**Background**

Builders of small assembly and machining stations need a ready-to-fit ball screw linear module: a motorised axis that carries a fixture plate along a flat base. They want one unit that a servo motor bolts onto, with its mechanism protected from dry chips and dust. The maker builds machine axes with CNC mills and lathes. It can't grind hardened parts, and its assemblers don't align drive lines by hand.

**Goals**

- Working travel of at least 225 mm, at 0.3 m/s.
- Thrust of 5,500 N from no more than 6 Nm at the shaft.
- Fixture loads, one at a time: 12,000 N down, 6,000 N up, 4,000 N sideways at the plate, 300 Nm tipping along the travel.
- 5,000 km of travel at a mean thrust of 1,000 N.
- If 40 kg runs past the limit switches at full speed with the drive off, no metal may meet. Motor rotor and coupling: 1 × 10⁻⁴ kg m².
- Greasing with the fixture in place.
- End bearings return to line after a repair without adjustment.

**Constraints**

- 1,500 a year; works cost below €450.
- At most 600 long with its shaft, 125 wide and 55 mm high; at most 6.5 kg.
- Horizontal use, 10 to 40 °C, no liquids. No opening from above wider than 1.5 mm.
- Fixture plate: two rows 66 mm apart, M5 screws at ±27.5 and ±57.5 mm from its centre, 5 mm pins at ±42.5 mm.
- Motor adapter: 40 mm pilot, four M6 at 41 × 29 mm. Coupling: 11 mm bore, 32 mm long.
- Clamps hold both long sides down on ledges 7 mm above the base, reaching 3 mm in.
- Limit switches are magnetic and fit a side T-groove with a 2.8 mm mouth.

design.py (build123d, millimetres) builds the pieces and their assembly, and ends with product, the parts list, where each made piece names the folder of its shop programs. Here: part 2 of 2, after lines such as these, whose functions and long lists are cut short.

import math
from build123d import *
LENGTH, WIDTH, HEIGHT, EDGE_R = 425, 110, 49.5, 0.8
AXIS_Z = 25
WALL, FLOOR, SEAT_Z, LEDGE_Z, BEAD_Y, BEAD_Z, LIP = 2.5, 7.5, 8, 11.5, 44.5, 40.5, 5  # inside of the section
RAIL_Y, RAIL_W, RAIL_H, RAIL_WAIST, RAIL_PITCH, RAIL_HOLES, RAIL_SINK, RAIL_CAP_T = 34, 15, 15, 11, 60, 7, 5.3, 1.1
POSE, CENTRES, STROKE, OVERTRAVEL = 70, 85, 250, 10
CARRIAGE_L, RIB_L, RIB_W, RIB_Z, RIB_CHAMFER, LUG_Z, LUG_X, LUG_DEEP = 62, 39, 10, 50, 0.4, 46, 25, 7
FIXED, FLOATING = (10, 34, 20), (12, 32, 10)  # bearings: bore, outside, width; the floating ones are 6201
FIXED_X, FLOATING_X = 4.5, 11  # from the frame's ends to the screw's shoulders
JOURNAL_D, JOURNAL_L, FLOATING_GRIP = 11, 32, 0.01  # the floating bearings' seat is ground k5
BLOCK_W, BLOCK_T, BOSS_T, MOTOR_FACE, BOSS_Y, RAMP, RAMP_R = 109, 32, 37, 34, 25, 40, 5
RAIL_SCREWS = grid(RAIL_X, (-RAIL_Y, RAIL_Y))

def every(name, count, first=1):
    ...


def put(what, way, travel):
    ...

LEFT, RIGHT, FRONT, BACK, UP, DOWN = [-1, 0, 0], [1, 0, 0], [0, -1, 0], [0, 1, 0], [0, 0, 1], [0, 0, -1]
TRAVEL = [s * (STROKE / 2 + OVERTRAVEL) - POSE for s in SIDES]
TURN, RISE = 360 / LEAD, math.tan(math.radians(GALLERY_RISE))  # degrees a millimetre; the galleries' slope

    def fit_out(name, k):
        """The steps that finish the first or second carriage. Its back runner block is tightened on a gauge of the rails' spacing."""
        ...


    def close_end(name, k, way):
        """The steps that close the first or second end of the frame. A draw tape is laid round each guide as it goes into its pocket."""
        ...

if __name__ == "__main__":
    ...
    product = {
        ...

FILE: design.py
        "joins": [["Switch magnet-1", "Driven carriage-1", "glue"],
                  ["Buffer-1", "Driven carriage-1", "press"], ["Buffer-2", "Idle carriage-1", "press"],
                  *[[ring, "Ball screw-1", "press"] for ring in every("Floating bearing inner ring", 2)],
                  *[[pin, "Frame-1", "press"] for pin in every("Dowel", 4)],
                  *[[cap, f"Rail-{k % 2 + 1}", "press"] for k, cap in enumerate(every("Rail cap", len(RAIL_SCREWS)))],
                  *[[plug, "Frame-1", "snap"] for plug in every("Side plug", 4)],
                  *[[f"End cap-{k}", "Drive block-1" if k < 3 else "Bearing block-1", "snap"] for k in range(1, 5)],
                  # glue on a thread is a locker and sealant that a key undoes
                  ["Nut ring-1", "Driven carriage-1", "glue"], ["Key screw-1", "Driven carriage-1", "glue"], ["Bearing lid-1", "Bearing block-1", "glue"],
                  *[[insert, "Frame-1", "glue"] for insert in every("Rail insert", len(RAIL_SCREWS))],
                  *[[f"{name}-{k + 1}", f"Runner block-{k // 4 * 2 + k % 2 + 1}", "glue"] for name in ("Runner screw", "Long runner screw") for k in range(8)],
                  *[[f"{name}-{k}", "Driven carriage-1" if k < 3 else "Idle carriage-1", join]
                    for name, join in (("Grease nipple", "press"), ("Port screw", "glue"), ("Duct screw", "glue"), ("Clamp screw", "glue")) for k in range(1, 5)]],
        "joints": [  # the screw does not lock itself: the user's motor or its brake holds the carriages
            {"name": "drive", "type": "hinge", "on": "frame", "moves": "screw", "at": [LENGTH / 2 + FIXED_X + FIXED[2] / 2, 0, AXIS_Z], "axis": LEFT, "range": [t * TURN for t in TRAVEL]},
            {"name": "travel", "type": "slide", "on": "frame", "moves": "carriages", "at": [POSE, -RAIL_Y, SEAT_Z + RAIL_H], "axis": RIGHT, "range": TRAVEL},
        ],
        "couples": [{"follows": "travel", "drive": "drive", "ratio": 1 / TURN, "between": ["Ball nut-1", "Ball screw-1"]}],
        "stops": [{"joint": "travel", "at": TRAVEL[0], "between": ["Buffer-1", "Drive block-1"]},
                  {"joint": "travel", "at": TRAVEL[1], "between": ["Buffer-2", "Bearing block-1"]}],
        "order": [
            {"put": ["Frame-1"]}, put(every("Rail insert", len(RAIL_SCREWS)), UP, 50), put(every("Dowel", 2), LEFT, 15), put(every("Dowel", 2, 3), RIGHT, 15),
            put(every("Rail", 2), RIGHT, LENGTH + 10), put(every("Rail screw", len(RAIL_SCREWS)), UP, 55), put(every("Rail cap", len(RAIL_SCREWS)), UP, 35),
            {"group": "slide", "steps": [
                *fit_out("Driven carriage-1", 0), put(["Switch magnet-1"], FRONT, 15),
                put(["Ball screw-1", "Ball nut-1"], RIGHT, 350), put(["Key screw-1"], UP, 15), put(["Nut ring-1"], RIGHT, 210),
                {"group": "idler", "steps": fit_out("Idle carriage-1", 1)}, put(["@idler"], RIGHT, 175),
                put(every("Filler", 2), UP, 10), put(every("Filler screw", 4), UP, 15)]},
            put(["@slide"], RIGHT, 500),
            *close_end("Drive block", 0, LEFT), put(["Cover-1"], UP, 20), put(every("Cover screw", 2), LEFT, 50),
            # the screw's far end is still bare, and takes the force that presses these on
            *[put([f"Floating bearing {ring} ring-{k}" for ring in ("inner", "outer")], LEFT, 60) for k in (1, 2)], put(["Circlip-1"], LEFT, 40),
            *close_end("Bearing block", 1, RIGHT), put(every("Black cover screw", 2), RIGHT, 50),
            put(["Fixed bearing inner ring-1", "Fixed bearing outer ring-1"], RIGHT, 40), put(["Lock nut-1"], RIGHT, 20), put(["Bearing lid-1"], RIGHT, 20),
            # the tapes draw the strips in; they are clamped slack, and the guide screws take them up before the caps go in
            {"put": every("Sealing strip", 2), "in_place": "threaded"}, put(every("Strip clamp", 4), UP, 10), put(every("Clamp screw", 4), UP, 15),
            put(every("End cap", 2), LEFT, 10), put(every("End cap", 2, 3), RIGHT, 10), put(every("Side plug", 2), FRONT, 10), put(every("Side plug", 2, 3), BACK, 10),
        ],
        "show": [{"move": {"drive": (x - POSE) * TURN}, "seconds": s} for x, s in ((STROKE / 2, 1), (-STROKE / 2, 3), (POSE, 2))],
        "carries": [{"on": ["Driven carriage-1", "Idle carriage-1"], "newtons": n, "way": way} for n, way in ((19490, DOWN), (9740, UP), (5650, BACK))],  # one at a time, through a fixture on both
        "stands": False,
        "mounted": ["Frame-1"],
        "spec": {
            "size": [LENGTH + BOSS_T + MOTOR_FACE + JOURNAL_L, WIDTH + 2, RIB_Z], "grams": 5540,
            "work": [{"drive": "drive", "by": "motor", "out": "travel", "travel": STROKE + 2 * OVERTRAVEL, "newtons": 7000, "rated": 6760}],
            "loads": [{"joint": "drive", "newton_metres": 6.76}],
            "mates": [["Ball screw-1", "plain journal 11 h7"], ["Drive block-1", "motor pilot 40 H7"], ["Drive block-1", "M6"], ["Frame-1", "clamp ledge 7 high"],
                      *[[name, face] for name in ("Driven carriage-1", "Idle carriage-1") for face in ("M5", "pin holes 5 H7")]],
        },
    }
